We sell to owners of budgerigars, canaries and finches, who keep their birds in the living room and clean up daily. We need a bird cage on a wheeled stand, packed flat, at 20,000 a year and a middle price: cost matters, but so does a long life.

1. Clear space inside: at least 520 mm wide, 380 mm deep and 600 mm high.
2. No gap over 13 mm in the closed cage.
3. At most 1,600 mm high, and 850 mm wide with the wheels turned any way. It must roll through a 700 mm doorway.
4. At most 18 kg empty.
5. Anything longer than 200 mm packs within 850 x 700 x 40 mm. One adult assembles it in an hour with a screwdriver and a spanner.
6. A front door with an opening of at least 200 x 340 mm. It stays shut against a 50 N push from inside and releases with under 20 N.
7. Four food and water pots of at least 150 ml, each changed from the front without opening the main door. Their openings must close by themselves when let go.
8. Droppings are removed from the front, with under 20 N, while the birds stay in.
9. Two perches, each carrying 1 kg.
10. Storage under the cage for 5 kg of feed, spread out, in tubs up to 320 mm tall.
11. It can be parked so that it does not roll, and stays upright on a 10 degree slope.
12. Birds chew what they can reach: no zinc coating on any surface within their reach. All surfaces are wiped with a damp cloth.

---

**What the brief loads**

The empty product comes to about 15 kg. With 5 kg of feed, 2 kg on the perches, 3.4 kg of wet litter and full cups it is 26 kg. On an uneven floor two castors may carry it all, 13 kg each. The other cases are a 50 N push on the door, a sideways knock on a leg, and the 10 degree slope.

**1. Two storeys of flat frames**

A cage welded as one box would be at least 380 mm thick in the carton, against 40 mm allowed. Corner posts running down to the castors would be nearly 1.4 m long, against 850 mm. So the cage is six welded panels (front, back, two sides, roof, base) on a separate stand of two end frames and two long frames. The largest panel is 755 x 610 mm.

Panels are 10 mm square tube with a 1 mm wall. Sixteen M4 screws pass through the front and back into rivet nuts in the other panels. The nuts' 0.5 mm heads set the gap between panels.

**2. Keeping small birds in**

Wires of 2 mm at 14.7 mm pitch leave 12.7 mm; in the bays with the feeding gates they stand at 13 mm pitch. On the walls, 3 mm cross wires 135 mm apart hold them at pitch. Wires welded onto the faces of the tubes would leave cut ends within reach. Instead they end 4 mm deep in drilled holes, which hide the ends and absorb small errors of length. Only at the feeding openings do wires end on a cross wire, flush with its edge.

**3. Dividing the front**

The doorway is 222 x 382 mm. Its two uprights leave a 174 mm bay on each side, wide enough for two feeding openings one above the other. The door is 215 x 370 mm and hangs on two pins. Two corner plates on the latch side stop it from swinging inward. They cut 28 mm triangles off the opening, and a 200 x 340 mm rectangle still fits beside them.

**4. A door that holds 50 N and opens with less than 20 N**

A magnet that holds 50 N needs 50 N to open. A bolt across the push separates the two forces. The bolt is 4.5 mm wire and slides 14 mm to end behind a wire keeper.

- Push: the keeper is 17 mm from the bolt's guide, so 50 x 17 / 8.9 mm³ = 95 MPa in the bolt at the guide. The cross hole for the spring's pin, 3 mm further in, leaves only about 4.4 mm³ and raises this to some 190 MPa, which S355 wire carries.
- Pull: the spring is 0.42 N/mm and is compressed 29 mm when drawn, which gives 12 N before friction.

The bolt's tail drops into a notch, so the owner must raise the finger loop before pulling.

**5. Feeding without opening the door**

A flap hinged at its top would fall shut, but a bird could push it open. A gate that slides up two wall wires also closes by its own weight, 37 g or 0.36 N, and a push does not lift it. Its eyes are 3.2 mm deep and 4.2 mm wide inside, on 2 mm wire, which leaves about 0.9 mm of play in depth and 1.9 mm sideways after coating. Stubs on the wires stop it after 72 mm.

The gate stands 4.3 mm in front of its guide wires. At 14.7 mm pitch this would leave 13.3 mm on the slant, and 14.4 mm with the gate pushed through its play. So each bay has 13 wires at 13 mm pitch, and the gate's own wires match them. Pushed through its play, a gate then leaves √(13.95² + 4.75²) - 2 = 12.7 mm.

The cup hooks on the cross wire behind the gate, with two tabs 8 mm wide in the 11 mm between the wires. The shut gate covers its tabs, but only the gate's weight holds them down. A beak may lift that, so the gates need a catch that engages as they fall; it is not in the model yet. Inside it is about 83 x 49 mm at the floor and 50 mm deep, less its round corners: some 190 ml.

**6. Cleaning with the birds inside**

One drawer holding both grate and droppings would leave the floor open while it is washed. So a wire grate and a plastic tray slide out separately. The grate runs in channels, which keep it level when half drawn. It weighs 1.0 kg, so at a friction of 0.3 it needs 3 N. That friction also holds it on a 10 degree slope, where 0.18 is enough. The tray rests on two bearers in the base frame.

**7. A stand that is more than legs**

Each end frame is built round one bent hoop of 12 mm tube. The castor decides the tube: its 8 mm stem needs a plastic socket around it, and 10 mm tube has a bore of only 8 mm. The hoops rise 71 mm above the cage's seat and hold it sideways, with 8 mm of play on each side; four lips hold it fore and aft. The cage is not fastened, so it lifts off.

The stems are 438 mm apart front to back. With the castors trailing inward, the wheels bear 200 mm from the middle. At 10 degrees the centre of gravity could then be 200 / tan 10° = 1,130 mm high, and it lies below that, at about 0.9 m.

The shelf is 41 wires of 2.2 mm on the lower rails. With 50 N spread over its two cross wires: 25 x 141 / 41 / 1.05 mm³ = 82 MPa.

**8. Materials and making at 20,000 a year**

- Frames: S235 tube, sawn, drilled and MIG welded. Screw holes stay clear of the welds; the cross wires are tacked in theirs.
- Mesh: S355 wire, cut and resistance welded, so wires must touch where they cross.
- Hoops: S355 tube, rotary draw bending at 36 mm radius, three tube depths.
- Arches, bolt, keeper and pull: CNC wire bending, with straight ends.
- Lips, corner plates, hinge leaves and latch housing: stamped DC01, each in one thickness.
- Tray and cups: moulded polypropylene with draft and even walls.
- Perches: 18 mm pine dowel, sawn, with a slot in each end that straddles a wall wire.
- Finish: 80 µm powder coat on bare steel. Door, bolt and gates are coated apart from the front, so that they do not stick.

**9. Bought parts**

Cage screws, rivet nuts, hinge pins and clips of stainless steel, zinc-plated stand screws and flange nuts, the latch's washer and pin, and castors with sockets. The castors are 50 mm twin-wheel, rated 25 kg, each with a brake.

**10. Order of assembly**

In the factory:
1. Weld each mesh, push the frame tubes onto its ends and weld the frame.
2. Coat, then set the rivet nuts.
3. Fit spring, washer, bolt and pin to the door.
4. Close the gates' eyes round their guide wires and hang the door.

At home:
1. Join sides, perches, roof and base to the back, then screw on the front.
2. Bolt the long frames between the end frames with eight M5 screws.
3. Push in sockets and castors, and drop the shelf onto its rails.
4. Lift the cage onto the stand. Slide in grate and tray, and hang the cups.

**11. Check against the brief**

1. Inside space: met, 590 x 426 x 678 mm between the frames, without pots and perches.
2. Gaps: met by the sum. Fixed wires leave at most 12.7 mm, and so does a gate pushed through its play. The 0.3 mm in hand rests at the gates on the play of the eyes and elsewhere on the pitch of the wires, so the gaps have to be measured on coated gates and panels; the smallest finches still need a trial.
3. Size: met. 1,440 mm high; with castors and brake levers turned outward, about 750 mm wide and 550 mm deep.
4. Mass: met, about 15 kg.
5. Packing: met, 755 x 610 mm and 27 mm thick at most. Assembly time: to be tested.
6. Door: opening met; release met by the sum: pulled 29 mm below the bolt, at a friction of 0.3 in guides 57 mm apart, it takes 12 / (1 - 2 x 0.3 x 29 / 57) = 17 N, to be measured on coated parts. The 50 N push is met by the bolt and by the keeper (50 x 35 / 4 / 4.2 mm³ = 104 MPa); the housing, hinges and welds are to be tested.
7. Pots: met, about 190 ml. Gates falling shut when coated: to be tested. Their catch against beaks: open.
8. Droppings: met for the tray, open for what sticks to the grate. A tray with wet litter, 4 kg in all, needs 4 x 9.8 x 0.3 = 12 N, and the grate keeps the birds in. Taking out the grate itself leaves a 36 mm slot above the tray, so the birds must be elsewhere then, until a flap closes the slot and fixed strips close those of 22 mm at the back and about 17 mm at the sides.
9. Perches: met. 10 x 600 / 4 / 573 mm³ = 2.6 MPa in the wood. The wall wires tie four cross wires together, so both loads at one end give 20 x 405 / 4 / 4 / 2.65 mm³ = 191 MPa in those.
10. Storage: met for a spread load, with 378 mm of height. A single narrow tub loads fewer wires and is to be tested.
11. Parking: met on a level floor by four brakes. On a steep slope with the front downhill, the rear wheels carry little weight, and brakes on them alone might slip. With all four locked, a friction of 0.18 holds the stand at 10 degrees; whether the hard wheels grip a smooth floor that well is to be tested. Slope: estimated to tip at about 12 degrees, to be tested.
12. Zinc: met. An M4 x 25 screw ends 25 - 10 - 0.5 - 10 = 4.5 mm inside the side and roof frames, bare, as the rivet nut ends within the tube. The length lets the buyer catch the thread before the panels close up, but a claw may catch on it too: it needs a cap, or a 20 mm screw, which ends inside the tube. A beak may reach the heads outside too. Plated ones would put zinc in all these places, so cage screws and rivet nuts are both of stainless steel, which costs more. Damp wiping: met on coated steel and plastic; the bare pine perches must dry out.

Volume suits the processes above; the price is not costed, and must be before release. A long life is not shown: wear of the coat at latch and gates, and rust inside the tubes, have to be tested.

One more weak spot: the lower stand bolts pass through the legs. There the tube keeps about 81 mm³ of section, so in S235 a leg would yield at 81 x 235 / 328 = 58 N sideways at the floor. Pushed at the top of the stand, the loaded cage is estimated to tip first, at about 51 N a leg, which would be a thin margin. The hoops are therefore of S355 tube, which yields at 81 x 355 / 328 = 88 N; whether it takes the 36 mm bend has to be tried. A hard knock lower down can still bend a leg; this stays open, and calls for a leg wall thickened outward, as the castor socket needs the 10 mm bore. Two smaller ones: the latch's finger loop hangs unshielded, and the tray has no handle, so it is drawn by its rim.

design.py (build123d, millimetres) builds the pieces and their assembly, and ends with product, the parts list, where each made piece names the folder of its shop programs. Its other words: bodies: what moves as one, the first standing still; joins: how the copies of a body hold; joints: a tree, each at 0 in the pose drawn; after: joints that move first; holds_by: the pair that keeps a setting, or hand, or load; stops: copies that meet at the end of a range; springs: their two ends; order: each copy with the way it comes from, and how far; show: about six seconds of the product at work; set: formed after fitting; comes_out: pulls right out; carries: the load of its use; yearly: how many are made in a year; spec: the ratings, loads, sizes and flows of such a product; turn: leaves its place by turning; aside: pushed off its place meanwhile. Part 1 of 2:

FILE: design.py
"""Flight cage on a castor stand: welded tube and wire panels, screwed together by the buyer."""
from math import asin, cos, degrees, radians, sqrt, tan

from build123d import *


# Stock
TUBE, STAND_TUBE = 10, 12
TUBE_WALL, TUBE_R = 1, 1.5
WIRE, CROSS, PITCH, BAY_PITCH = 2, 3, 14.7, 13  # mesh wire, cross wire (rib), spacing of mesh wires, closer at the gates
SINK = 0.3  # crossing wires sink into each other as they are resistance welded
REST = (WIRE + CROSS) / 2  # a wire that only lies on a rib
LAYER = REST - SINK  # ribs lie in the middle of a frame, the wires so far off it
LAP, WIRE_HOLE, RIB_HOLE = 4, 2.3, 3.3  # wires and ribs end in holes in the tubes
M5_NUT = 5, 8, 5, 11.8, 1  # thread, flats, height, flange diameter and thickness
RIVET_NUT_D, RIVET_NUT_HOLE, RIVET_NUT_HEAD, RIVET_NUT_HEAD_T = 5.9, 6.2, 6.9, 0.5  # blind rivet nut M4, its hole 6 once coated
RIVET_NUT_L, RIVET_NUT_THREAD, RIVET_NUT_NECK = 10, 4.5, 4.7

# Stand
STAND_W, STAND_D, STAND_H, HOOP_R = 650, 450, 756, 36
LOW_Z, SEAT_Z = 278, 685  # underside and top of the long frames
LEG_X, LEG_Y = (STAND_W - STAND_TUBE) / 2, (STAND_D - STAND_TUBE) / 2
STAND_RAIL_L, TIE_L = STAND_W - 2 * STAND_TUBE, STAND_D - 2 * STAND_TUBE
FRAME_H, FRAME_Z = SEAT_Z - LOW_Z, (SEAT_Z + LOW_Z) / 2
STAND_BOLTS, M5_HOLE = (-153, 153), 5.8  # ISO 273 coarse clearance for M5
LIP_W, LIP_H, LIP_X, LIP_RISE = 38, 20, 270, 11
PLATE_T, PLATE_R = 1.5, 2
SCROLL_D, SCROLL_R, SCROLL_Y, CURL_R, SCROLL_BAR = 3, 22, 64, 14, 5
SCROLL_H = 2 * SCROLL_R + SCROLL_D
SCROLL_Z = STAND_H - STAND_TUBE - SCROLL_H / 2
SHELF_WIRE, SHELF_ROD, SHELF_PITCH, SHELF_WIRES = 2.2, 3, 14, 41
SHELF_RIBS, SHELF_PEGS, PEG_R, PEG_L, PEG_HOLE = (-72, 72), (-290, 290), 4.5, 8, 5
SHELF_Z = LOW_Z + STAND_TUBE + SHELF_WIRE / 2
SHELF_ROD_Z = SHELF_Z + (SHELF_WIRE + SHELF_ROD) / 2 - SINK

# Castors: each is bought as one unit, and is drawn as stem, hood and wheels without its bearing
WHEEL_D, WHEEL_W, CASTOR_W, CASTOR_H, TRAIL = 50, 12, 42, 61, 19
HOOD_R, HOOD_DROP, BOSS_D, COLLAR_D, COLLAR_H, AXLE_D = 28, 8, 13, 11, 3, 6
LEVER_L, LEVER_W, LEVER_T, LEVER_R, LEVER_ANGLE = 20, 14, 6, 33, 30
STEM_D, STEM_L, PIVOT_L = 8, 22, 15  # push-in castor stem 8 x 22
SOCKET_FLANGE, SOCKET_L = 2, 24  # plastic socket pushed into the leg, its length
FOOT_Z, AXLE_Z = CASTOR_H + SOCKET_FLANGE, WHEEL_D / 2 - CASTOR_H
SWIVELS = (5, 245, 52, 145)

# Cage
CAGE_W, CAGE_D, TOP_Z = 610, 446, 1440
BASE_Z, GRATE_Z, BACK_Z, FLOOR_Z = 692, 747, 751, 765  # middles of the lower rails
INNER_W, SIDE_W = CAGE_W - 2 * TUBE, CAGE_D - 2 * (TUBE + RIVET_NUT_HEAD_T)
WALL_X, WALL_Y, ROOF_Z = (CAGE_W - TUBE) / 2, (CAGE_D - TUBE) / 2, TOP_Z - TUBE / 2
POST_L, POST_Z = TOP_Z - SEAT_Z, (TOP_Z + SEAT_Z) / 2
FRONT_H, MID_Z = ROOF_Z - FLOOR_Z - TUBE, (ROOF_Z + FLOOR_Z) / 2
SIDE_H, SIDE_Z = FRONT_H + 2 * TUBE, GRATE_Z + (FRONT_H + TUBE) / 2
CROSS_PITCH, DECK_PITCH, DECK_RIBS = 135, 148, 3
LEVELS = [MID_Z + (k - 1.5) * CROSS_PITCH for k in range(4)]
BACK_WIRES, SIDE_WIRES, DOORWAY_WIRES, DOOR_WIRES, BAY_WIRES, GATE_WIRES, GRATE_WIRES = 40, 27, 15, 13, 13, 7, 28
POST_SCREWS, RAIL_SCREWS, M4_HOLE = (787, 1347), (-203, 203), 4.8  # ISO 273 coarse clearance for M4
SLIDE_PLAY, WIRE_OVERHANG = 2, 1.5
TRACK, TRACK_T, BEARER_X = 15, 1.5, 150  # the grate runs in cold-formed channels
GRATE_W, GRATE_D = INNER_W - 2 * (TRACK_T + SLIDE_PLAY), CAGE_D - TUBE
TRACK_L, TRACK_Z = SIDE_W - 2 * SLIDE_PLAY, GRATE_Z - TUBE / 2 - TRACK_T + TRACK / 2
PULL_D, PULL_W, PULL_OUT, PULL_R = 3, 80, 18, 6
FENCE_D, FENCE_L, FENCE_H, FENCE_R = 4, 400, 11, 6  # tray guides

# Door
DOORWAY_W, DOORWAY_H, DOOR_W, DOOR_H = 222, 382, 215, 370
DOOR_OPEN, DOOR_WIDE, DOOR_RIB_PITCH = 91, 177.8, 126
BAY_W = (INNER_W - DOORWAY_W) / 2 - TUBE
BAY_X, JAMB_X = (INNER_W - BAY_W) / 2, (DOORWAY_W + TUBE) / 2
SHORT_L = (FRONT_H - DOORWAY_H) / 2 - TUBE
STUB_L = (FRONT_H - 3 * CROSS_PITCH) / 2 + WIRE_OVERHANG + LAP  # from a rail to the nearest rib
CORNER_LEG, CORNER_LAP = 42, 7
LEAF_T, LEAF_W, LEAF_H, KNUCKLE_R, CURL = PLATE_T, 10, 15, 2.3, 270
HINGE_Z, HINGE_PLAY = 130, 0.75
HINGE_X, HINGE_Y = (DOORWAY_W + DOOR_W) / 4, -CAGE_D / 2 - LEAF_T - KNUCKLE_R
PIN_D, PIN_L, PIN_HEAD, PIN_HEAD_H, PIN_GRIP = 4, 35, 6, 1, 32  # grooved clevis pin, dropped in from above
CLIP_BORE, CLIP_D, CLIP_T, CLIP_MOUTH = 3.2, 7, 0.6, 2.7  # E-clip DIN 6799

# Latch: a spring shoots the bolt; with the handle down its tail lies in one of two notches, locked or held back
LATCH_Z, CASE_W, CASE_H, CASE_T, CASE_R, CHEEK = 1114, 58, 36, 1.2, 1, 16
BOLT_D, BOLT_HOLE, BOLT_OUT, BOLT_TIP, THROW = 4.5, 5.2, 11, 7, 14  # guide holes and throw
HANDLE_W, HANDLE_H, HANDLE_R, HANDLE_GAP, TAIL_L = 45, 37, 8, 27, 18
COMB_W, COMB, TOOTH, NOTCH_PLAY, HANDLE_LIFT = 38, 21, 14, 1, 20  # notched lower flange
HANDLE_SWING = 180 + degrees(asin((BOLT_OUT - BOLT_D / 2) / HANDLE_H))
SPRING_WIRE, SPRING_D, SPRING_COILS, SPRING_FREE, SPRING_L = 0.8, 7, 36, 67, 38  # 6 N shot, 12 N held back
WASHER_BORE, WASHER_D, WASHER_T, ROLL_PIN_D, ROLL_PIN_L, ROLL_PIN_WALL = 5.3, 10, 1, 1.5, 8, 0.3  # the spring's seat
CASE_X = -DOOR_W / 2 + TUBE + CASE_W / 2
TAIL_X = CASE_W / 2 + HANDLE_GAP - HANDLE_W
SPRING_X = CASE_W / 2 - CASE_T - SPRING_L
ROLL_PIN_X = SPRING_X - WASHER_T - ROLL_PIN_D / 2
KEEPER_D, KEEPER_H, KEEPER_OUT, KEEPER_R, KEEPER_X = 3.5, 35, 10, 5.5, -114.5

# Gates, cups, perches, tray
EYE_R, EYE_TIP, GUIDE_X, ARCH_RISE, GATE_TAIL = 2.6, 0.5, 4 * BAY_PITCH, 7, 2
GATE_BARS = 5, CROSS_PITCH + REST  # over the sill: the gate hangs on its upper bar, and the lower one covers the cup's hooks
GATE_LEG = GATE_TAIL + GATE_BARS[1] - GATE_BARS[0] + ARCH_RISE
GATE_LIFT, GATE_STOP_L = 72, 8  # a stub on each guide wire stops the upper eyes
CUP_W, CUP_D, CUP_H, CUP_WALL, CUP_DRAFT, CUP_R, CUP_BACK_R = 86, 52, 52, 1.5, 2, 4, 26
HOOK_Z, HOOK_W, HOOK_T, HOOK_DROP, HOOK_GAP, HOOK_OUT = 14, 8, 2, 8, 3.8, 11
HEEL_W, HEEL_OUT = 32, 3.4
CUP_LIFT = HOOK_Z - CROSS - CUP_WALL  # until the heel meets the sill from below; the lips are free by then
PERCH_D, PERCH_L, SLOT_W, SLOT_L = 18, 614, 2.5, 6.5  # each end slot straddles a mesh wire
TRAY_W, TRAY_D, TRAY_H, TRAY_R, TRAY_WALL = INNER_W - 2 * SLIDE_PLAY, GRATE_D, 27, 12, 2
RIM_W, SKIRT_H, SKIRT_DRAFT, PAN_DRAFT, PAN_R = 20, 20, 8, 3, 20
TRAY_Z = BASE_Z + TUBE / 2
STOP_RISE = 2  # a rib of the back stops the tray by its skirt
TRAY_STOP_Z = TRAY_Z + TRAY_H - SKIRT_H + STOP_RISE
TRAY_Y = WALL_Y - (CROSS + TRAY_D) / 2 + STOP_RISE * tan(radians(SKIRT_DRAFT))
DRAW = CAGE_D + TUBE
X, Y, Z = Vector(1, 0, 0), Vector(0, 1, 0), Vector(0, 0, 1)


def spaced(count, pitch=PITCH):
    return [(k - (count - 1) / 2) * pitch for k in range(count)]


def u_shape(width, leg, radius):
    return [leg, (90, radius), width - 2 * radius, (90, radius), leg]


def arch(radius):
    return (radius, 0), 90, [GATE_LEG, (180, radius), GATE_LEG]


def volute(hand):
    return [(hand * SCROLL_LEAN, SCROLL_R), SCROLL_FLAT, (hand * 180, SCROLL_R), SCROLL_FLAT, (hand * 180, CURL_R), SCROLL_FLAT]


# Bent pieces: start, heading, then straights and (angle, radius) bends, left turns positive
HOOP = (LEG_Y, 0), 90, u_shape(2 * LEG_Y, STAND_H - STAND_TUBE / 2 - HOOP_R - FOOT_Z, HOOP_R)
HOOP_HOLES = [FRAME_Z + z - FOOT_Z for z in STAND_BOLTS]
SCROLL_LEAN = degrees(asin(SCROLL_R / SCROLL_Y))
SCROLL_FLAT, EYE_FLAT = 6, 1  # short straights between half turns
SCROLL = (-SCROLL_Y - SCROLL_FLAT, 2 * CURL_R - SCROLL_R), 0, [
    *reversed(volute(-1)), 2 * sqrt(SCROLL_Y**2 - SCROLL_R**2), *volute(1)]
SHELF_EDGE = (SHELF_PEGS[1], -PEG_L - PEG_R), 90, u_shape(2 * SHELF_PEGS[1], PEG_L, PEG_R)
KEEPER = (KEEPER_H / 2, 0), 90, u_shape(KEEPER_H, KEEPER_OUT - KEEPER_R, KEEPER_R)
PULL = (PULL_W / 2, 0), 90, u_shape(PULL_W, PULL_OUT - PULL_R, PULL_R)
FENCE = (FENCE_L / 2, 0), 90, u_shape(FENCE_L, FENCE_H - FENCE_R, FENCE_R)
BOLT = (-CASE_W / 2 - BOLT_TIP, 0), 0, [
    BOLT_TIP + CASE_W + HANDLE_GAP - HANDLE_R, (-90, HANDLE_R), HANDLE_H - 2 * HANDLE_R, (-90, HANDLE_R),
    HANDLE_W - 2 * HANDLE_R, (-90, HANDLE_R), TAIL_L]
EYE = [(180, EYE_R), EYE_FLAT, (90, EYE_R), EYE_TIP]
GATE_BAR = (EYE_R + EYE_FLAT / 2 - GUIDE_X, -EYE_TIP), 90, [*reversed(EYE), 2 * GUIDE_X + EYE_FLAT, *EYE]
INNER_ARCH, MIDDLE_ARCH, OUTER_ARCH = arch(BAY_PITCH), arch(2 * BAY_PITCH), arch(3 * BAY_PITCH)

UP, DOWN = (Align.CENTER, Align.CENTER, Align.MIN), (Align.CENTER, Align.CENTER, Align.MAX)


def row(places, d, face, middle=0, size=TUBE, through=True, aside=0):
    """A row of holes in one face of a tube that lies along x: mouths, direction, diameter and depth."""
    return [X * (x - middle) + face * size / 2 + Z * aside for x in places], -face, d, size + 3 if through else size / 2


def wire_row(places):
    return row(places, WIRE_HOLE, Y, through=False, aside=LAYER)


def rib_row(places, middle=0):
    return row(places, RIB_HOLE, Y, middle, through=False)


# Holes in the tubes; +y faces the mesh
FRONT_WIRES = spaced(DOORWAY_WIRES) + [bay + x for bay in (-BAY_X, BAY_X) for x in spaced(BAY_WIRES, BAY_PITCH)]
DECK_LEVELS, DOOR_LEVELS, BACK_LEVELS = spaced(DECK_RIBS, DECK_PITCH), spaced(2, DOOR_RIB_PITCH), LEVELS + [TRAY_STOP_Z]
POST_SCREW_ROW, RAIL_SCREW_ROW = row(POST_SCREWS, M4_HOLE, Z, POST_Z), row(RAIL_SCREWS, M4_HOLE, Z)
POST_HOLES, BACK_POST_HOLES = [POST_SCREW_ROW, rib_row(LEVELS, POST_Z)], [POST_SCREW_ROW, rib_row(BACK_LEVELS, POST_Z)]
FLOOR_RAIL_HOLES, BACK_FLOOR_RAIL_HOLES = [wire_row(FRONT_WIRES)], [wire_row(spaced(BACK_WIRES))]
TOP_RAIL_HOLES, BACK_TOP_RAIL_HOLES = [RAIL_SCREW_ROW, *FLOOR_RAIL_HOLES], [RAIL_SCREW_ROW, *BACK_FLOOR_RAIL_HOLES]
JAMB_HOLES, DOORWAY_RAIL_HOLES = [rib_row(LEVELS, MID_Z)], [wire_row(spaced(DOORWAY_WIRES))]
SIDE_STILE_HOLES = [row(POST_SCREWS, RIVET_NUT_HOLE, -Y, SIDE_Z), rib_row(LEVELS, SIDE_Z)]
CROSS_RAIL_HOLES, DECK_RAIL_HOLES = [wire_row(spaced(SIDE_WIRES))], [row(RAIL_SCREWS, RIVET_NUT_HOLE, -Y)]
GRATE_RAIL_HOLES, GRATE_RUNNER_HOLES = [rib_row(DECK_LEVELS)], [wire_row(spaced(GRATE_WIRES))]
ROOF_RAIL_HOLES = DECK_RAIL_HOLES + GRATE_RAIL_HOLES
DOOR_STILE_HOLES, DOOR_RAIL_HOLES = [rib_row(DOOR_LEVELS)], [wire_row(spaced(DOOR_WIRES))]
SHELF_RAIL_HOLES = [row(SHELF_PEGS, PEG_HOLE, Z, size=STAND_TUBE, through=False)]
UPRIGHT_HOLES = [row(STAND_BOLTS, M5_HOLE, Y, size=STAND_TUBE)]


def tube(length, holes=(), size=TUBE, mitres=()):
    """Square tube along x. Mitred ends (-1, 1) have their short side toward +y."""
    with BuildPart() as part:
        with BuildSketch(Plane.YZ):
            RectangleRounded(size, size, TUBE_R)
            RectangleRounded(size - 2 * TUBE_WALL, size - 2 * TUBE_WALL, TUBE_R - TUBE_WALL, mode=Mode.SUBTRACT)
        extrude(amount=length / 2, both=True)
        for end in mitres:
            split(bisect_by=Plane((end * (length - size) / 2, 0, 0), z_dir=(end, 1, 0)), keep=Keep.BOTTOM)
        for mouths, way, d, depth in holes:
            with Locations([Plane(mouth, z_dir=way) for mouth in mouths]):
                Cylinder(d / 2, depth, align=UP, mode=Mode.SUBTRACT)
    return part.part


def mitred(length, holes=()):
    return tube(length, holes, mitres=(-1, 1))


def sleeve(d, bore, length):
    with BuildPart() as part:
        Cylinder(d / 2, length, align=UP)
        Hole(bore / 2)
    return part.part


def rod(d, length):
    """Straight wire along x."""
    with BuildPart() as part:
        with BuildSketch(Plane.YZ.offset(-length / 2)):
            Circle(d / 2)
        extrude(amount=length)
    return part.part


def centre_line(start, heading, moves):
    at, way = Vector(start), Vector(1, 0).rotate(Axis.Z, heading)
    with BuildLine(mode=Mode.PRIVATE) as line:
        for move in moves:
            edge = JernArc(at, way, move[1], move[0]) if isinstance(move, tuple) else Line(at, at + way * move)
            at, way = edge @ 1, edge % 1
    return line.wire()


def bent(d, shape):
    """Wire bent in the xy plane."""
    path = centre_line(*shape)
    with BuildPart() as part:
        with BuildSketch(Plane(path @ 0, x_dir=(0, 0, 1), z_dir=path % 0)):
            Circle(d / 2)
        sweep(path=path)
    return part.part


# Stand
def make_hoop():
    path = centre_line(*HOOP)
    bore = STAND_TUBE - 2 * TUBE_WALL
    with BuildPart() as hoop:
        with BuildSketch(Plane(path @ 0, x_dir=(0, 0, 1), z_dir=path % 0)):
            RectangleRounded(STAND_TUBE, STAND_TUBE, TUBE_R)
            RectangleRounded(bore, bore, TUBE_R - TUBE_WALL, mode=Mode.SUBTRACT)
        sweep(path=path)
        with Locations([(x, y) for x in (-LEG_Y, LEG_Y) for y in HOOP_HOLES]):
            Hole(M5_HOLE / 2)
    return hoop.part


def make_leg_tie():
    return tube(TIE_L, size=STAND_TUBE)


def make_scroll():
    return bent(SCROLL_D, SCROLL)


def make_scroll_bar():
    return rod(SCROLL_BAR, TIE_L)


def make_seat_rail():
    return tube(STAND_RAIL_L, size=STAND_TUBE)


def make_shelf_rail():
    return tube(STAND_RAIL_L, SHELF_RAIL_HOLES, STAND_TUBE)


def make_stand_upright():
    return tube(FRAME_H - 2 * STAND_TUBE, UPRIGHT_HOLES, STAND_TUBE)


def make_lip():
    with BuildPart() as lip:
        with BuildSketch():
            RectangleRounded(LIP_W, LIP_H, PLATE_R)
        extrude(amount=PLATE_T)
    return lip.part


def make_shelf_wire():
    return rod(SHELF_WIRE, 2 * (LEG_Y + SHELF_ROD))


def make_shelf_rib():
    return rod(SHELF_ROD, (SHELF_WIRES - 1) * SHELF_PITCH + 2 * SHELF_ROD)


def make_shelf_edge():
    return bent(SHELF_ROD, SHELF_EDGE)


# Cage frames
def make_post():
    return tube(POST_L, POST_HOLES, mitres=(1,))


def make_back_post():
    return tube(POST_L, BACK_POST_HOLES, mitres=(1,))


def make_top_rail():
    return mitred(CAGE_W, TOP_RAIL_HOLES)


def make_back_top_rail():
    return mitred(CAGE_W, BACK_TOP_RAIL_HOLES)


def make_bottom_rail():
    return tube(INNER_W, [RAIL_SCREW_ROW])


def make_floor_rail():
    return tube(INNER_W, FLOOR_RAIL_HOLES)


def make_back_floor_rail():
    return tube(INNER_W, BACK_FLOOR_RAIL_HOLES)


def make_jamb():
    return tube(FRONT_H, JAMB_HOLES)


def make_doorway_rail():
    return tube(DOORWAY_W, DOORWAY_RAIL_HOLES)


def make_side_stile():
    return mitred(SIDE_H, SIDE_STILE_HOLES)


def make_cross_rail():
    return mitred(SIDE_W, CROSS_RAIL_HOLES)


def make_roof_rail():
    return mitred(CAGE_W, ROOF_RAIL_HOLES)


def make_deck_rail():
    return mitred(CAGE_W, DECK_RAIL_HOLES)


def make_deck_end():
    return mitred(SIDE_W)


def make_tray_bearer():
    return tube(SIDE_W - 2 * TUBE)


def make_tray_guide():
    return bent(FENCE_D, FENCE)


def make_track():
    """Channel along x, open toward +z. Its bends are drawn sharp"""
    with BuildPart() as track:
        Box(TRACK_L, TRACK, TRACK, align=UP)
        with Locations((0, 0, TRACK_T)):
            Box(TRACK_L, TRACK - 2 * TRACK_T, TRACK, align=UP, mode=Mode.SUBTRACT)
    return track.part


def make_grate_rail():
    return mitred(GRATE_W, GRATE_RAIL_HOLES)


def make_grate_runner():
    return mitred(GRATE_D, GRATE_RUNNER_HOLES)


def make_grate_pull():
    return bent(PULL_D, PULL)


def make_corner_plate():
    with BuildPart() as plate:
        with BuildSketch() as outline:
            Polygon((0, 0), (CORNER_LEG, 0), (0, CORNER_LEG), align=None)
            fillet(outline.vertices(), PLATE_R)
        extrude(amount=PLATE_T)
    return plate.part


# Mesh
def make_wall_wire():
    return rod(WIRE, FRONT_H + 2 * LAP)


def make_short_wire():
    return rod(WIRE, STUB_L)


def make_doorway_wire():
    return rod(WIRE, SHORT_L + 2 * LAP)


def make_bay_wire():
    return rod(WIRE, CROSS_PITCH + 2 * WIRE_OVERHANG)


def make_bay_rib():
    return rod(CROSS, BAY_W + 2 * LAP)


def make_back_wire():
    return rod(WIRE, ROOF_Z - BACK_Z - TUBE + 2 * LAP)


def make_back_rib():
    return rod(CROSS, INNER_W + 2 * LAP)


def make_cross_rib():
    return rod(CROSS, SIDE_W - 2 * (TUBE - LAP))


def make_roof_wire():
    return rod(WIRE, INNER_W + 2 * LAP)

def make_grate_wire():
    return rod(WIRE, GRATE_W - 2 * (TUBE - LAP))


def make_grate_rib():
    return rod(CROSS, GRATE_D - 2 * (TUBE - LAP))


# Door
def make_door_stile():
    return mitred(DOOR_H, DOOR_STILE_HOLES)


def make_door_rail():
    return mitred(DOOR_W, DOOR_RAIL_HOLES)


def make_door_wire():
    return rod(WIRE, DOOR_H - 2 * (TUBE - LAP))


def make_door_rib():
    return rod(CROSS, DOOR_W - 2 * (TUBE - LAP))

def make_hinge_leaf():
    """Flat on z = 0 toward -x, with the knuckle rolled over the origin."""
    outer = KNUCKLE_R + LEAF_T
    with BuildPart() as leaf:
        with BuildSketch(Plane.XZ):
            with Locations((0, outer)):
                Circle(outer)
                Circle(KNUCKLE_R, mode=Mode.SUBTRACT)
                Rectangle(outer, outer, align=Align.MAX, mode=Mode.SUBTRACT)
            Rectangle(LEAF_W, LEAF_T, align=(Align.MAX, Align.MIN))
        extrude(amount=LEAF_H / 2, both=True)
    return leaf.part


def comb_outline():
    """Free edge of the latch case's lower flange, as (x, height): two notches with a low tooth between."""
    notch, seat, end = BOLT_D + NOTCH_PLAY, BOLT_OUT - BOLT_D / 2, COMB_W / 2
    drawn, shot = TAIL_X - BOLT_D / 2 + notch, TAIL_X - BOLT_D / 2 - THROW
    return [(end, COMB), (drawn, COMB), (drawn, seat), (drawn - notch, seat), (drawn - notch, TOOTH),
            (shot + notch, TOOTH), (shot + notch, seat), (shot, seat), (shot, COMB), (-end, COMB)]


def make_latch_case():
    outer, comb = CASE_R + CASE_T, comb_outline()
    with BuildPart() as case:
        with BuildSketch(Plane.XZ):  # web and two cheeks
            RectangleRounded(CASE_W, 2 * CHEEK, outer, align=(Align.CENTER, Align.MIN))
            with Locations((0, CHEEK)):
                RectangleRounded(CASE_W - 2 * CASE_T, 2 * (CHEEK - CASE_T), CASE_R, mode=Mode.SUBTRACT)
                Rectangle(CASE_W, CHEEK, align=(Align.CENTER, Align.MIN), mode=Mode.SUBTRACT)
        extrude(amount=CASE_H / 2, both=True)
        fillet(case.edges().filter_by(Axis.X).group_by(Axis.Z)[-1], PLATE_R)
        with Locations(Location((0, 0, BOLT_OUT), (0, 90, 0))):
            Hole(BOLT_HOLE / 2)
        with BuildSketch(Plane.XZ.offset(CASE_H / 2)):  # bend of the comb
            Rectangle(2 * comb[0][0], CASE_T, align=(Align.CENTER, Align.MIN))
        revolve(axis=Axis((0, -CASE_H / 2, outer), (-1, 0, 0)), revolution_arc=90)
        with BuildSketch(Plane.XZ.offset(CASE_H / 2 + CASE_R)) as flange:
            Polygon((comb[0][0], outer), *comb, (comb[-1][0], outer), align=None)
            fillet(flange.vertices().filter_by(lambda v: v.Y > outer + 1), CASE_R)
        extrude(amount=CASE_T)
    return case.part


def make_latch_bolt():
    with BuildPart() as bolt:
        add(bent(BOLT_D, BOLT))
        with Locations((ROLL_PIN_X, 0)):
            Hole(ROLL_PIN_D / 2)
    return bolt.part


def make_latch_spring():
    return sleeve(SPRING_D, SPRING_D - 2 * SPRING_WIRE, SPRING_L)


def make_keeper():
    return bent(KEEPER_D, KEEPER)


# Gates
def make_gate_bar():
    return bent(WIRE, GATE_BAR)


def make_outer_arch():
    return bent(WIRE, OUTER_ARCH)


def make_middle_arch():
    return bent(WIRE, MIDDLE_ARCH)


def make_inner_arch():
    return bent(WIRE, INNER_ARCH)


def make_gate_wire():
    return rod(WIRE, GATE_LEG)


def make_gate_stop():
    return rod(CROSS, GATE_STOP_L)


# Fittings
def make_cup():
    with BuildPart() as cup:
        with BuildSketch() as plan:
            Rectangle(CUP_W, CUP_D, align=(Align.CENTER, Align.MIN))
            fillet(plan.vertices().group_by(Axis.Y)[-1], CUP_BACK_R)
            fillet(plan.vertices().group_by(Axis.Y)[0], CUP_R)
        extrude(amount=CUP_H)
        draft(cup.faces().filter_by(lambda f: abs(f.normal_at().Z) < 0.5), Plane.XY, -CUP_DRAFT)
        fillet(cup.edges().group_by(Axis.Z)[0], 1.5 * CUP_WALL)
        offset(amount=-CUP_WALL, openings=cup.faces().sort_by(Axis.Z)[-1])
        with BuildSketch(Plane.XY.offset(HOOK_Z)) as tabs:  # they lie on the sill and reach out under the shut gate
            with GridLocations(3 * BAY_PITCH, 0, 2, 1):
                Rectangle(HOOK_W, HOOK_OUT, align=(Align.CENTER, Align.MAX))
            fillet(tabs.vertices().group_by(Axis.Y)[0], HOOK_T)
        extrude(amount=HOOK_T)
        draft(cup.faces().filter_by_position(Axis.Z, HOOK_Z + HOOK_T, HOOK_Z + HOOK_T).filter_by(Axis.Z), Plane.XZ, 1)
        with BuildSketch(Plane.XY.offset(HOOK_Z)), Locations((0, -HOOK_GAP - HOOK_T / 2)), GridLocations(3 * BAY_PITCH, 0, 2, 1):
            Rectangle(HOOK_W, HOOK_T)  # lips
        extrude(amount=-HOOK_DROP, taper=1)
        roots = cup.edges().filter_by(Axis.X).filter_by_position(Axis.Z, HOOK_Z - 0.1, HOOK_Z + 0.1)
        fillet(roots.filter_by_position(Axis.Y, -HOOK_GAP - 0.1, 0), CUP_WALL / 2)
        with Locations((0, -HEEL_OUT, 0)):  # the heel bears on the wires under the hooks
            Box(HEEL_W, HEEL_OUT + CUP_R, CUP_WALL, align=(Align.CENTER, Align.MIN, Align.MIN))
    return cup.part


def make_perch():
    with BuildPart() as perch:
        with BuildSketch(Plane.YZ.offset(-PERCH_L / 2)):
            Circle(PERCH_D / 2)
        extrude(amount=PERCH_L)
        with BuildSketch(), GridLocations(PERCH_L, 0, 2, 1):
            Rectangle(2 * SLOT_L, SLOT_W)
        extrude(amount=PERCH_D, both=True, mode=Mode.SUBTRACT)
    return perch.part


def make_tray():
    pan_w, pan_d, wall = TRAY_W - 2 * RIM_W, TRAY_D - 2 * RIM_W, TRAY_WALL
    skirt, top = Plane.XY.offset(TRAY_H - SKIRT_H), Plane((0, 0, TRAY_H), x_dir=(1, 0, 0), z_dir=(0, 0, -1))
    with BuildPart() as tray:
        with BuildSketch(skirt):  # rim, hollow from below
            RectangleRounded(TRAY_W, TRAY_D, TRAY_R)
        extrude(amount=SKIRT_H, taper=SKIRT_DRAFT)
        with BuildSketch(skirt):
            RectangleRounded(TRAY_W - 2 * wall, TRAY_D - 2 * wall, TRAY_R - wall)
        extrude(amount=SKIRT_H - wall, taper=SKIRT_DRAFT, mode=Mode.SUBTRACT)
        with BuildSketch(top):  # pan
            RectangleRounded(pan_w + 2 * wall, pan_d + 2 * wall, PAN_R + wall)
        extrude(amount=TRAY_H, taper=PAN_DRAFT)
        with BuildSketch(top):
            RectangleRounded(pan_w, pan_d, PAN_R)
        extrude(amount=TRAY_H - wall, taper=PAN_DRAFT, mode=Mode.SUBTRACT)
        for z, radius in ((0, 3 + wall), (wall, 3), (TRAY_H - wall, 1), (TRAY_H, 1 + wall)):
            fillet(tray.edges().filter_by_position(Axis.Z, z - 0.01, z + 0.01), radius)
    return tray.part


# Bought parts: ISO 7045 screws, nuts, pins and castors
def make_screw(d, length, head_d, head_h):
    with BuildPart() as screw:
        Cylinder(head_d / 2, head_h, align=UP)
        fillet(screw.edges().sort_by(Axis.Z)[-1], head_h * 0.55)
        with BuildSketch(Plane.XY.offset(head_h)):
            Rectangle(d, d / 4)
            Rectangle(d / 4, d)
        extrude(amount=-head_h / 2, mode=Mode.SUBTRACT)
        Cylinder(d / 2, length, align=DOWN)
    return screw.part


def make_nut(d, flats, height, flange_d, flange_t):
    # The teeth under the flange are left off
    with BuildPart() as nut:
        with BuildSketch():
            RegularPolygon(flats / 2, 6, major_radius=False)
        extrude(amount=height)
        Cylinder(flange_d / 2, flange_t, align=UP)
        Hole(d / 2)
    return nut.part


def make_rivet_nut():
    # Drawn as sold, before its neck is folded behind the tube's wall, and without its knurl
    with BuildPart() as nut:
        Cylinder(RIVET_NUT_HEAD / 2, RIVET_NUT_HEAD_T, align=UP)
        Cylinder(RIVET_NUT_D / 2, RIVET_NUT_L, align=DOWN)
        Hole(4 / 2)
        with Locations((0, 0, RIVET_NUT_THREAD - RIVET_NUT_L)):
            Cylinder(RIVET_NUT_NECK / 2, RIVET_NUT_L, align=UP, mode=Mode.SUBTRACT)
    return nut.part


def make_hinge_pin():
    with BuildPart() as pin:
        Cylinder(PIN_D / 2, PIN_L, align=DOWN)
        chamfer(pin.edges().sort_by(Axis.Z)[0], 0.5)
        Cylinder(PIN_HEAD / 2, PIN_HEAD_H, align=UP)
        with BuildSketch(Plane.XY.offset(-PIN_GRIP)):
            Circle(PIN_D / 2)
            Circle(CLIP_BORE / 2, mode=Mode.SUBTRACT)
        extrude(amount=-CLIP_T - 0.05, mode=Mode.SUBTRACT)
    return pin.part


def make_hinge_clip():
    with BuildPart() as clip:
        add(sleeve(CLIP_D, CLIP_BORE, CLIP_T))
        Box(CLIP_MOUTH, CLIP_D, CLIP_T, align=(Align.CENTER, Align.MIN, Align.MIN), mode=Mode.SUBTRACT)
    return clip.part


def make_castor_socket():
    # Its ribs are drawn flattened by the leg's bore
    bore = STAND_TUBE - 2 * TUBE_WALL
    with BuildPart() as socket:
        with BuildSketch():
            RectangleRounded(bore, bore, TUBE_R - TUBE_WALL)
        extrude(amount=SOCKET_FLANGE + SOCKET_L)
        chamfer(socket.edges().group_by(Axis.Z)[-1], 0.4)
        with BuildSketch():
            RectangleRounded(STAND_TUBE, STAND_TUBE, TUBE_R)
        extrude(amount=SOCKET_FLANGE)
        Hole(STEM_D / 2)
    return socket.part


def make_castor_stem():
    # The spring ring that grips the socket is left off
    with BuildPart() as stem:
        Cylinder(STEM_D / 2, STEM_L, align=UP)
        chamfer(stem.edges().sort_by(Axis.Z)[-1], 1)
        Cylinder(COLLAR_D / 2, COLLAR_H, align=DOWN)
        Cylinder(STEM_D / 2, PIVOT_L, align=DOWN)
    return stem.part


def make_castor_hood():
    axle = Location((TRAIL, 0, AXLE_Z), (90, 0, 0))
    with BuildPart() as hood:
        with Locations(axle):
            Cylinder(HOOD_R, CASTOR_W)
            fillet(hood.edges().filter_by(GeomType.CIRCLE), 1)
            Cylinder(WHEEL_D / 2 + 1, CASTOR_W, mode=Mode.SUBTRACT)
            Cylinder(WHEEL_D / 2 + 1, CASTOR_W - 2 * WHEEL_W - 0.6)
        split(bisect_by=Plane.XY.offset(AXLE_Z - HOOD_DROP))
        with Locations(axle):
            Hole(AXLE_D / 2 + 0.1)
        with Locations((0, 0, -COLLAR_H)):
            Cylinder(BOSS_D / 2, WHEEL_D / 2, align=DOWN)
        Cylinder(STEM_D / 2 + 0.1, PIVOT_L + 0.2, align=DOWN, mode=Mode.SUBTRACT)
        with BuildSketch(Plane(axle)), PolarLocations(LEVER_R, 1, start_angle=LEVER_ANGLE):  # brake lever
            SlotOverall(LEVER_L, LEVER_T)
        extrude(amount=LEVER_W / 2, both=True)
    return hood.part


def make_castor_wheels():
    with BuildPart() as wheels:
        with Locations([(0, 0, z) for z in spaced(2, CASTOR_W - WHEEL_W)]):
            Cylinder(WHEEL_D / 2, WHEEL_W)
        Cylinder(AXLE_D / 2, CASTOR_W)
        fillet(wheels.edges().filter_by(GeomType.CIRCLE).group_by(SortBy.RADIUS)[-1], 2)
    return wheels.part


# Places. A panel has x across, y up and z outward.
def upright(x, y, z=0):
    return Location((x, y, z), (0, 0, 90))


def rails(height, y=0):
    return [Pos(0, y) * Rot(0, 0, turn) * Pos(0, (TUBE - height) / 2) for turn in (0, 180)]


def stiles(width, y=0, size=TUBE):
    return [Rot(0, turn, 0) * upright((width - size) / 2, y) for turn in (180, 0)]


def wires(count, *heights, pitch=PITCH):
    return [upright(x, y, LAYER) for y in heights for x in spaced(count, pitch)]


def on(panels, places, piece):
    return [panel * place * piece for panel in panels for place in places]


def wall(turn, distance):
    return Rot(0, 0, turn) * Location((0, -distance, 0), (90, 0, 0))


FRONT, BACK = FACES = [wall(turn, WALL_Y) for turn in (0, 180)]
SIDES = [wall(turn, WALL_X) for turn in (-90, 90)]
LONG_FRAMES = [wall(turn, LEG_Y) for turn in (0, 180)]
END_FRAMES = [wall(turn, LEG_X) for turn in (-90, 90)]
ROOF, BASE, GRATE = [Location(at, (0, 0, 90)) for at in ((0, 0, ROOF_Z), (0, 0, BASE_Z), (0, -TUBE / 2, GRATE_Z))]
SIDE_PANELS = [side * Pos(0, SIDE_Z) for side in SIDES]
SWING = Pos(HINGE_X, HINGE_Y) * Rot(0, 0, DOOR_OPEN) * Pos(-HINGE_X, -HINGE_Y)
DOORWAY = FRONT * Pos(0, MID_Z)
DOOR = SWING * DOORWAY
DOOR_PANEL = DOOR * Rot(180, 0, 0)  # its wires lie on the inner side, which leaves room for the latch
HINGES = [Pos(HINGE_X, HINGE_Y, MID_Z + LEAF_H / 2 + HINGE_PLAY + z) for z in (-HINGE_Z, HINGE_Z + LEAF_H)]
LATCH = SWING * FRONT * Pos(CASE_X, LATCH_Z, WIRE / 2 - LAYER)
BOLT_AT = LATCH * Pos(0, 0, BOLT_OUT)
BOLT_AXIS = Plane(BOLT_AT)
BAYS = [FRONT * Pos(x, 0) for x in (-BAY_X, BAY_X)]
SILLS = [bay * Pos(0, z, LAYER) for bay in BAYS for z in LEVELS[::2]]
GATE_FOOT = Pos(0, GATE_BARS[0] - GATE_TAIL, EYE_R + WIRE - SINK)
SHORT_Z = [MID_Z + z for z in spaced(2, FRONT_H - SHORT_L)]
STUB_Z = [MID_Z + z for z in spaced(2, FRONT_H + 2 * LAP - STUB_L)]
LEGS = [Pos(x, y, CASTOR_H) for y in (-LEG_Y, LEG_Y) for x in (-LEG_X, LEG_X)]
CASTORS = [leg * Rot(0, 0, turn) for leg, turn in zip(LEGS, SWIVELS)]
AXLES = [castor * Location((TRAIL, 0, AXLE_Z), (90, 0, 0)) for castor in CASTORS]
CAGE_SCREWS = [Pos(x, z, TUBE / 2) for x in (-WALL_X, WALL_X) for z in POST_SCREWS] + [
    Pos(x, z, TUBE / 2) for x in RAIL_SCREWS for z in (BASE_Z, ROOF_Z)]
STAND_SCREWS = [Pos(x, FRAME_Z + z, STAND_TUBE / 2) for x in (-LEG_Y, LEG_Y) for z in STAND_BOLTS]

if __name__ == "__main__":
    cross_rail, cross_rib, leaf, wall_wire = make_cross_rail(), make_cross_rib(), make_hinge_leaf(), make_wall_wire()
    assembly = Compound(children=[
        *on(END_FRAMES, [Pos(0, FOOT_Z)], make_hoop()),  # Hoop
        *on(END_FRAMES, [Pos(0, LOW_Z + STAND_TUBE / 2)], make_leg_tie()),  # Leg tie
        *on(END_FRAMES, [Pos(0, SCROLL_Z)], make_scroll()),  # Scroll
        *on(END_FRAMES, [Pos(0, SCROLL_Z - (SCROLL_H + SCROLL_BAR) / 2)], make_scroll_bar()),  # Scroll bar
        *on(LONG_FRAMES, [Pos(0, SEAT_Z - STAND_TUBE / 2)], make_seat_rail()),  # Seat rail
        *on(LONG_FRAMES, [Location((0, LOW_Z + STAND_TUBE / 2, 0), (-90, 0, 0))], make_shelf_rail()),  # Shelf rail
        *on(LONG_FRAMES, stiles(STAND_RAIL_L, FRAME_Z, STAND_TUBE), make_stand_upright()),  # Stand upright
        *on(LONG_FRAMES, [Pos(x, SEAT_Z + LIP_RISE - LIP_H / 2, STAND_TUBE / 2) for x in (-LIP_X, LIP_X)], make_lip()),  # Lip
        *on([Pos(0, 0, SHELF_Z)], [upright(x, 0) for x in spaced(SHELF_WIRES, SHELF_PITCH)], make_shelf_wire()),  # Shelf wire
        *on([Pos(0, 0, SHELF_ROD_Z)], [Pos(0, y) for y in SHELF_RIBS], make_shelf_rib()),  # Shelf rib
        *on(LONG_FRAMES, [Pos(0, SHELF_ROD_Z)], make_shelf_edge()),  # Shelf edge
        *on(LEGS, [Pos()], make_castor_socket()),  # Castor socket
        *on(CASTORS, [Pos()], make_castor_stem()),  # Castor stem
        *on(CASTORS, [Pos()], make_castor_hood()),  # Castor hood
        *on(AXLES, [Pos()], make_castor_wheels()),  # Castor wheels
        *on([FRONT], stiles(CAGE_W, POST_Z), make_post()),  # Post
        *on([FRONT], rails(POST_L, POST_Z)[1:], make_top_rail()),  # Top rail
        *on([FRONT], [Pos(0, FLOOR_Z)], make_floor_rail()),  # Floor rail
        *on(FACES, [Pos(0, BASE_Z)], make_bottom_rail()),  # Bottom rail
        *on([DOORWAY], [upright(-JAMB_X, 0), Rot(0, 180, 0) * upright(-JAMB_X, 0)], make_jamb()),  # Jamb
        *on([DOORWAY], [Rot(0, 0, turn) * Pos(0, (DOORWAY_H + TUBE) / 2) for turn in (180, 0)], make_doorway_rail()),  # Doorway rail
        *on([DOORWAY * Pos(-DOORWAY_W / 2 - CORNER_LAP, 0, -TUBE / 2 - PLATE_T)],
            [Pos(0, -DOORWAY_H / 2 - CORNER_LAP), Pos(0, DOORWAY_H / 2 + CORNER_LAP) * Rot(0, 0, -90)], make_corner_plate()),  # Corner plate
        FRONT * upright(KEEPER_X, LATCH_Z, TUBE / 2) * Rot(90, 0, 0) * make_keeper(),  # Keeper-1
        *on(BAYS, [Pos(0, z) for z in LEVELS], make_bay_rib()),  # Bay rib
        *on(BAYS, [upright(s * x, MID_Z, LAYER) for x in (GUIDE_X, GUIDE_X + BAY_PITCH, GUIDE_X + 2 * BAY_PITCH) for s in (-1, 1)], wall_wire),  # Wall wire
        *on(BAYS, wires(GATE_WIRES, MID_Z, pitch=BAY_PITCH), make_bay_wire()),  # Bay wire
        *on(BAYS, wires(GATE_WIRES, *STUB_Z, pitch=BAY_PITCH), make_short_wire()),  # Short wire
        *on(SILLS, [Pos(x, GATE_BARS[1] + GATE_LIFT + REST, -LAYER) for x in (-GUIDE_X, GUIDE_X)], make_gate_stop()),  # Gate stop
        *on([FRONT], wires(DOORWAY_WIRES, *SHORT_Z), make_doorway_wire()),  # Doorway wire
        *on([BACK], stiles(CAGE_W, POST_Z), make_back_post()),  # Back post
        *on([BACK], rails(POST_L, POST_Z)[1:], make_back_top_rail()),  # Back top rail
        *on([BACK], [Pos(0, BACK_Z)], make_back_floor_rail()),  # Back floor rail
        *on([BACK], wires(BACK_WIRES, (ROOF_Z + BACK_Z) / 2), make_back_wire()),  # Back wire

        *on([BACK], [Pos(0, z) for z in BACK_LEVELS], make_back_rib()),  # Back rib
        *on(SIDE_PANELS, stiles(SIDE_W), make_side_stile()),  # Side stile
        *on(SIDE_PANELS, rails(SIDE_H), cross_rail),  # Cross rail
        *on(SIDE_PANELS, wires(SIDE_WIRES, 0), wall_wire),  # Wall wire
        *on(SIDES, [Pos(0, z) for z in LEVELS], cross_rib),  # Cross rib

        *on(SIDES, [Location((0, TRACK_Z, -TUBE / 2), (180, 0, 0))], make_track()),  # Track
        *on([ROOF], stiles(SIDE_W), make_roof_rail()),  # Roof rail
        *on([ROOF], rails(CAGE_W), cross_rail),  # Cross rail
        *on([ROOF], wires(SIDE_WIRES, 0), make_roof_wire()),  # Roof wire
        *on([ROOF], [Pos(0, y) for y in DECK_LEVELS], cross_rib),  # Cross rib
        *on([BASE], stiles(SIDE_W), make_deck_rail()),  # Deck rail
        *on([BASE], rails(CAGE_W)[::-1], make_deck_end()),  # Deck end
        *on([BASE], [Pos(0, y) for y in (BEARER_X, -BEARER_X)], make_tray_bearer()),  # Tray bearer
        *on(SIDES, [Pos(0, TRAY_Z, (FENCE_D - TUBE) / 2)], make_tray_guide()),  # Tray guide
        *on([GRATE], stiles(GRATE_D), make_grate_rail()),  # Grate rail
        *on([GRATE], rails(GRATE_W), make_grate_runner()),  # Grate runner
        *on([GRATE], wires(GRATE_WIRES, 0), make_grate_wire()),  # Grate wire
        *on([GRATE], [Pos(0, y) for y in DECK_LEVELS], make_grate_rib()),  # Grate rib
        GRATE * upright(-GRATE_D / 2, 0) * make_grate_pull(),  # Grate pull-1
        Pos(0, TRAY_Y, TRAY_Z) * make_tray(),  # Tray-1
        *on([DOOR_PANEL], stiles(DOOR_W), make_door_stile()),  # Door stile
        *on([DOOR_PANEL], rails(DOOR_H), make_door_rail()),  # Door rail
        *on([DOOR_PANEL], wires(DOOR_WIRES, 0), make_door_wire()),  # Door wire
        *on([DOOR_PANEL], [Pos(0, y) for y in DOOR_LEVELS], make_door_rib()),  # Door rib
        *on([DOOR], [Pos(HINGE_X, z, TUBE / 2) for z in (-HINGE_Z, HINGE_Z)], leaf),  # Hinge leaf
        *on([DOORWAY], [Location((HINGE_X, z, TUBE / 2), (0, 0, 180)) for z in (-HINGE_Z - LEAF_H, HINGE_Z + LEAF_H + HINGE_PLAY)], leaf),  # Hinge leaf
        *on(HINGES, [Pos()], make_hinge_pin()),  # Hinge pin
        *on(HINGES, [Pos(0, 0, -PIN_GRIP - CLIP_T)], make_hinge_clip()),  # Hinge clip
        LATCH * make_latch_case(),  # Latch case-1
        BOLT_AT * make_latch_bolt(),  # Latch bolt-1
        BOLT_AT * Location((SPRING_X, 0, 0), (0, 90, 0)) * make_latch_spring(),  # Latch spring-1
        BOLT_AT * Location((SPRING_X, 0, 0), (0, -90, 0)) * sleeve(WASHER_D, WASHER_BORE, WASHER_T),  # Latch washer-1
        BOLT_AT * Pos(ROLL_PIN_X, 0, -ROLL_PIN_L / 2) * sleeve(ROLL_PIN_D, ROLL_PIN_D - 2 * ROLL_PIN_WALL, ROLL_PIN_L),  # Latch pin-1
        *on(SILLS, [Location((0, z, 0), (-90, 0, 0)) for z in GATE_BARS], make_gate_bar()),  # Gate bar
        *on(SILLS, [GATE_FOOT], make_outer_arch()),  # Outer arch
        *on(SILLS, [GATE_FOOT], make_middle_arch()),  # Middle arch
        *on(SILLS, [GATE_FOOT], make_inner_arch()),  # Inner arch
        *on(SILLS, [GATE_FOOT * upright(0, GATE_LEG / 2)], make_gate_wire()),  # Gate wire
        *on(SILLS, [Location((0, CROSS / 2 - HOOK_Z, -WIRE / 2 - HEEL_OUT), (-90, 0, 0))], make_cup()),  # Cup
        *on([Pos(0, 0, (CROSS + PERCH_D) / 2)], [Pos(0, 0, z) for z in LEVELS[::2]], make_perch()),  # Perch
        *on(FACES, CAGE_SCREWS, make_screw(4, 25, 8, 3.1)),  # Cage screw
        *on(FACES, [place * Pos(0, 0, -TUBE - RIVET_NUT_HEAD_T) for place in CAGE_SCREWS], make_rivet_nut()),  # Cage nut
        *on(END_FRAMES, STAND_SCREWS, make_screw(5, 35, 9.5, 3.7)),  # Stand screw
        *on(END_FRAMES, [place * Pos(0, 0, -2 * STAND_TUBE) * Rot(180, 0, 0) for place in STAND_SCREWS], make_nut(*M5_NUT)),  # Stand nut
    ])


def lot(name, count, k=0, skip=0):
    """Names of the k-th run of so many copies."""
    return [f"{name}-{skip + k * count + n + 1}" for n in range(count)]


def joined(these, those, how="weld"):
    """Tubes and plates are MIG welded, wire crossings resistance welded, ribs tacked in their holes."""
    return [[a, b, how] for a in these for b in those]


def thread(d, pitch, start, end):
    return [{"male": False, "d": d, "pitch": pitch, "from": start, "to": end}]


def put(copies, way, travel=40):
    return {"put": copies, "from": list(way), "travel": travel}


def weldment(name, way, *layers):
    """A panel that is laid up in its jig, layer by layer."""
    return {"group": name, "steps": [{"put": layers[0]}] + [put(layer, way) for layer in layers[1:]]}


def framed(name, place, sides, ends, ribs, mesh, *then):
    """The mesh is welded first; the sides are pushed onto its ribs and the ends onto its wires."""
    plane = Plane(place)
    ways = -plane.x_dir, plane.x_dir, -plane.y_dir, plane.y_dir
    return {"group": name, "steps": [
        {"put": ribs}, put(mesh, plane.z_dir),
        *[{"put": [bar], "path": [way * 2 * LAP, plane.z_dir * 40]} for bar, way in zip(sides + ends, ways)], *then]}


def mesh_welds(sides, ends, ribs, mesh):
    """The wires' ends are held by their holes, and sealed in them by the coat."""
    return joined(sides, ends) + joined(ribs, sides) + joined(mesh, ribs)


def rivet_nuts(front, back):
    """Set from outside once the panel is coated."""
    return put(front, -Y), put(back, Y)


OUTWARD = (-X, X)
back = [lot("Back post", 2), ["Back floor rail-1", "Back top rail-1"], lot("Back rib", 4), lot("Back wire", BACK_WIRES)]
sides = [[lot("Side stile", 2, k), lot("Cross rail", 2, k), lot("Cross rib", 4, k), lot("Wall wire", SIDE_WIRES, k, skip=12)]
         for k in (0, 1)]
roof = [lot("Roof rail", 2), lot("Cross rail", 2, 2), lot("Cross rib", DECK_RIBS, skip=8), lot("Roof wire", SIDE_WIRES)]
base = [lot("Deck rail", 2), lot("Deck end", 2) + lot("Tray bearer", 2)]
grate = [lot("Grate rail", 2), lot("Grate runner", 2), lot("Grate rib", DECK_RIBS), lot("Grate wire", GRATE_WIRES)]
door = [lot("Door stile", 2), lot("Door rail", 2), lot("Door rib", 2), lot("Door wire", DOOR_WIRES)]
door_fittings = lot("Hinge leaf", 2) + ["Latch case-1"]
shelf = [lot("Shelf wire", SHELF_WIRES), lot("Shelf rib", 2) + lot("Shelf edge", 2)]
gates = [[lot("Gate bar", 2, k), [f"{name}-{k + 1}" for name in ("Outer arch", "Middle arch", "Inner arch", "Gate wire")]] for k in range(4)]
front_rails, hoods = ["Top rail-1", "Floor rail-1", "Bottom rail-1"], lot("Castor hood", 4)
# Rivet nuts of each panel, toward the front and toward the back
side_nuts = [(lot("Cage nut", 2, k), lot("Cage nut", 2, 5 - k)) for k in (0, 1)]
base_nuts, roof_nuts = [([f"Cage nut-{n}", f"Cage nut-{n + 2}"], [f"Cage nut-{n + 8}", f"Cage nut-{n + 10}"]) for n in (5, 6)]

joins = [join for panel in (back, *sides, roof, grate, door) for join in mesh_welds(*panel)]
joins += [join for panel in (base, shelf, *gates) for join in joined(*panel)]
joins += joined(back[0], ["Bottom rail-2", "Back rib-5"]) + joined(lot("Post", 2), front_rails)
joins += joined(lot("Jamb", 2), front_rails[:2] + lot("Doorway rail", 2))
joins += joined(["Jamb-1"], lot("Corner plate", 2) + ["Keeper-1"]) + joined(["Jamb-2"], lot("Hinge leaf", 2, 1))
joins += joined(["Door stile-2"], lot("Hinge leaf", 2)) + joined(["Latch case-1"], ["Door stile-1"] + lot("Door wire", 4))
joins += [["Grate pull-1", "Grate rail-1", "weld"], ["Latch pin-1", "Latch bolt-1", "press"]]
joins += joined(lot("Shelf wire", SHELF_WIRES), lot("Shelf rail", 2), "rests")
for nuts, bars in ((side_nuts[0], sides[0][0][::-1]), (side_nuts[1], sides[1][0]), (roof_nuts, roof[0]), (base_nuts, base[0])):
    joins += joined(nuts[0], bars[:1], "crimp") + joined(nuts[1], bars[1:], "crimp")
for k, n in enumerate((1, 2)):
    ribs = lot("Bay rib", 4, k)
    joins += joined([f"Hoop-{n}"], [f"Leg tie-{n}", f"Scroll-{n}", f"Scroll bar-{n}"]) + [[f"Scroll-{n}", f"Scroll bar-{n}", "weld"]]
    joins += joined(lot("Stand upright", 2, k), [f"Seat rail-{n}", f"Shelf rail-{n}"]) + joined(lot("Lip", 2, k), [f"Seat rail-{n}"])
    joins += joined(ribs, [f"Post-{n}", f"Jamb-{n}"]) + joined(lot("Wall wire", 6, k), ribs)
    joins += joined(lot("Bay wire", GATE_WIRES, k), ribs[1:3])
    joins += joined(lot("Short wire", GATE_WIRES, 2 * k), ribs[:1]) + joined(lot("Short wire", GATE_WIRES, 2 * k + 1), ribs[3:])
    joins += [[stop, guide, "weld"] for stop, guide in zip(lot("Gate stop", 4, k), 2 * lot("Wall wire", 2, 3 * k))]
    joins += joined(lot("Doorway wire", DOORWAY_WIRES, k), [f"Doorway rail-{n}"])
    joins += [[f"Corner plate-{n}", f"Doorway rail-{n}", "weld"], [f"Track-{n}", f"Cross rail-{2 * k + 1}", "weld"]]
    joins += [[f"Tray guide-{n}", f"Deck end-{n}", "weld"], [f"Hinge clip-{n}", f"Hinge pin-{n}", "clamp"]]
    joins += joined(lot(("Post", "Back post")[k], 2), [f"Seat rail-{n}"], "rests")
    joins += joined([f"Perch-{n}"], [f"Cross rib-{2 * k + 1}", f"Cross rib-{2 * k + 5}"], "rests")
    joins += joined([f"Hoop-{n}"], [f"Castor socket-{n}", f"Castor socket-{n + 2}"], "press")
joins += [[stem, socket, "press"] for stem, socket in zip(lot("Castor stem", 4), lot("Castor socket", 4))]

COAT, CASTOR = "#3b383d paint", "twin-wheel castor 50, push-in stem 8 x 22 with spring ring, 25 kg, with brake"
STEEL = ["Leg tie", "Scroll", "Scroll bar", "Seat rail", "Shelf rail", "Stand upright", "Shelf rib", "Shelf edge",
         "Post", "Back post", "Top rail", "Back top rail", "Floor rail", "Back floor rail", "Bottom rail", "Jamb", "Doorway rail",
         "Side stile", "Cross rail", "Roof rail", "Deck rail", "Deck end", "Tray bearer", "Tray guide", "Track",
         "Grate rail", "Grate runner", "Grate pull", "Door stile", "Door rail", "Keeper", "Gate bar"]
DRAWN = ["Wall wire", "Short wire", "Doorway wire", "Bay wire", "Bay rib", "Back wire", "Back rib", "Cross rib", "Roof wire",
         "Grate wire", "Grate rib", "Door wire", "Door rib", "Outer arch", "Middle arch", "Inner arch", "Gate wire", "Gate stop",
         "Shelf wire", "Latch bolt"]
MADE = [(STEEL, "mild steel S235", COAT), (["Hoop", *DRAWN], "structural steel S355", COAT),
        (["Lip", "Corner plate", "Hinge leaf", "Latch case"], "steel DC01", COAT), (["Latch spring"], "stainless steel 304", "stainless steel"),
        (["Tray"], "PP", "black plastic"), (["Cup"], "PP", "clear"), (["Perch"], "pine", "pine")]
STAINLESS = {"material": "stainless steel 304", "finish": "stainless steel"}

product = {
    "name": "Bird cage on a castor stand",
    "yearly": 20000,
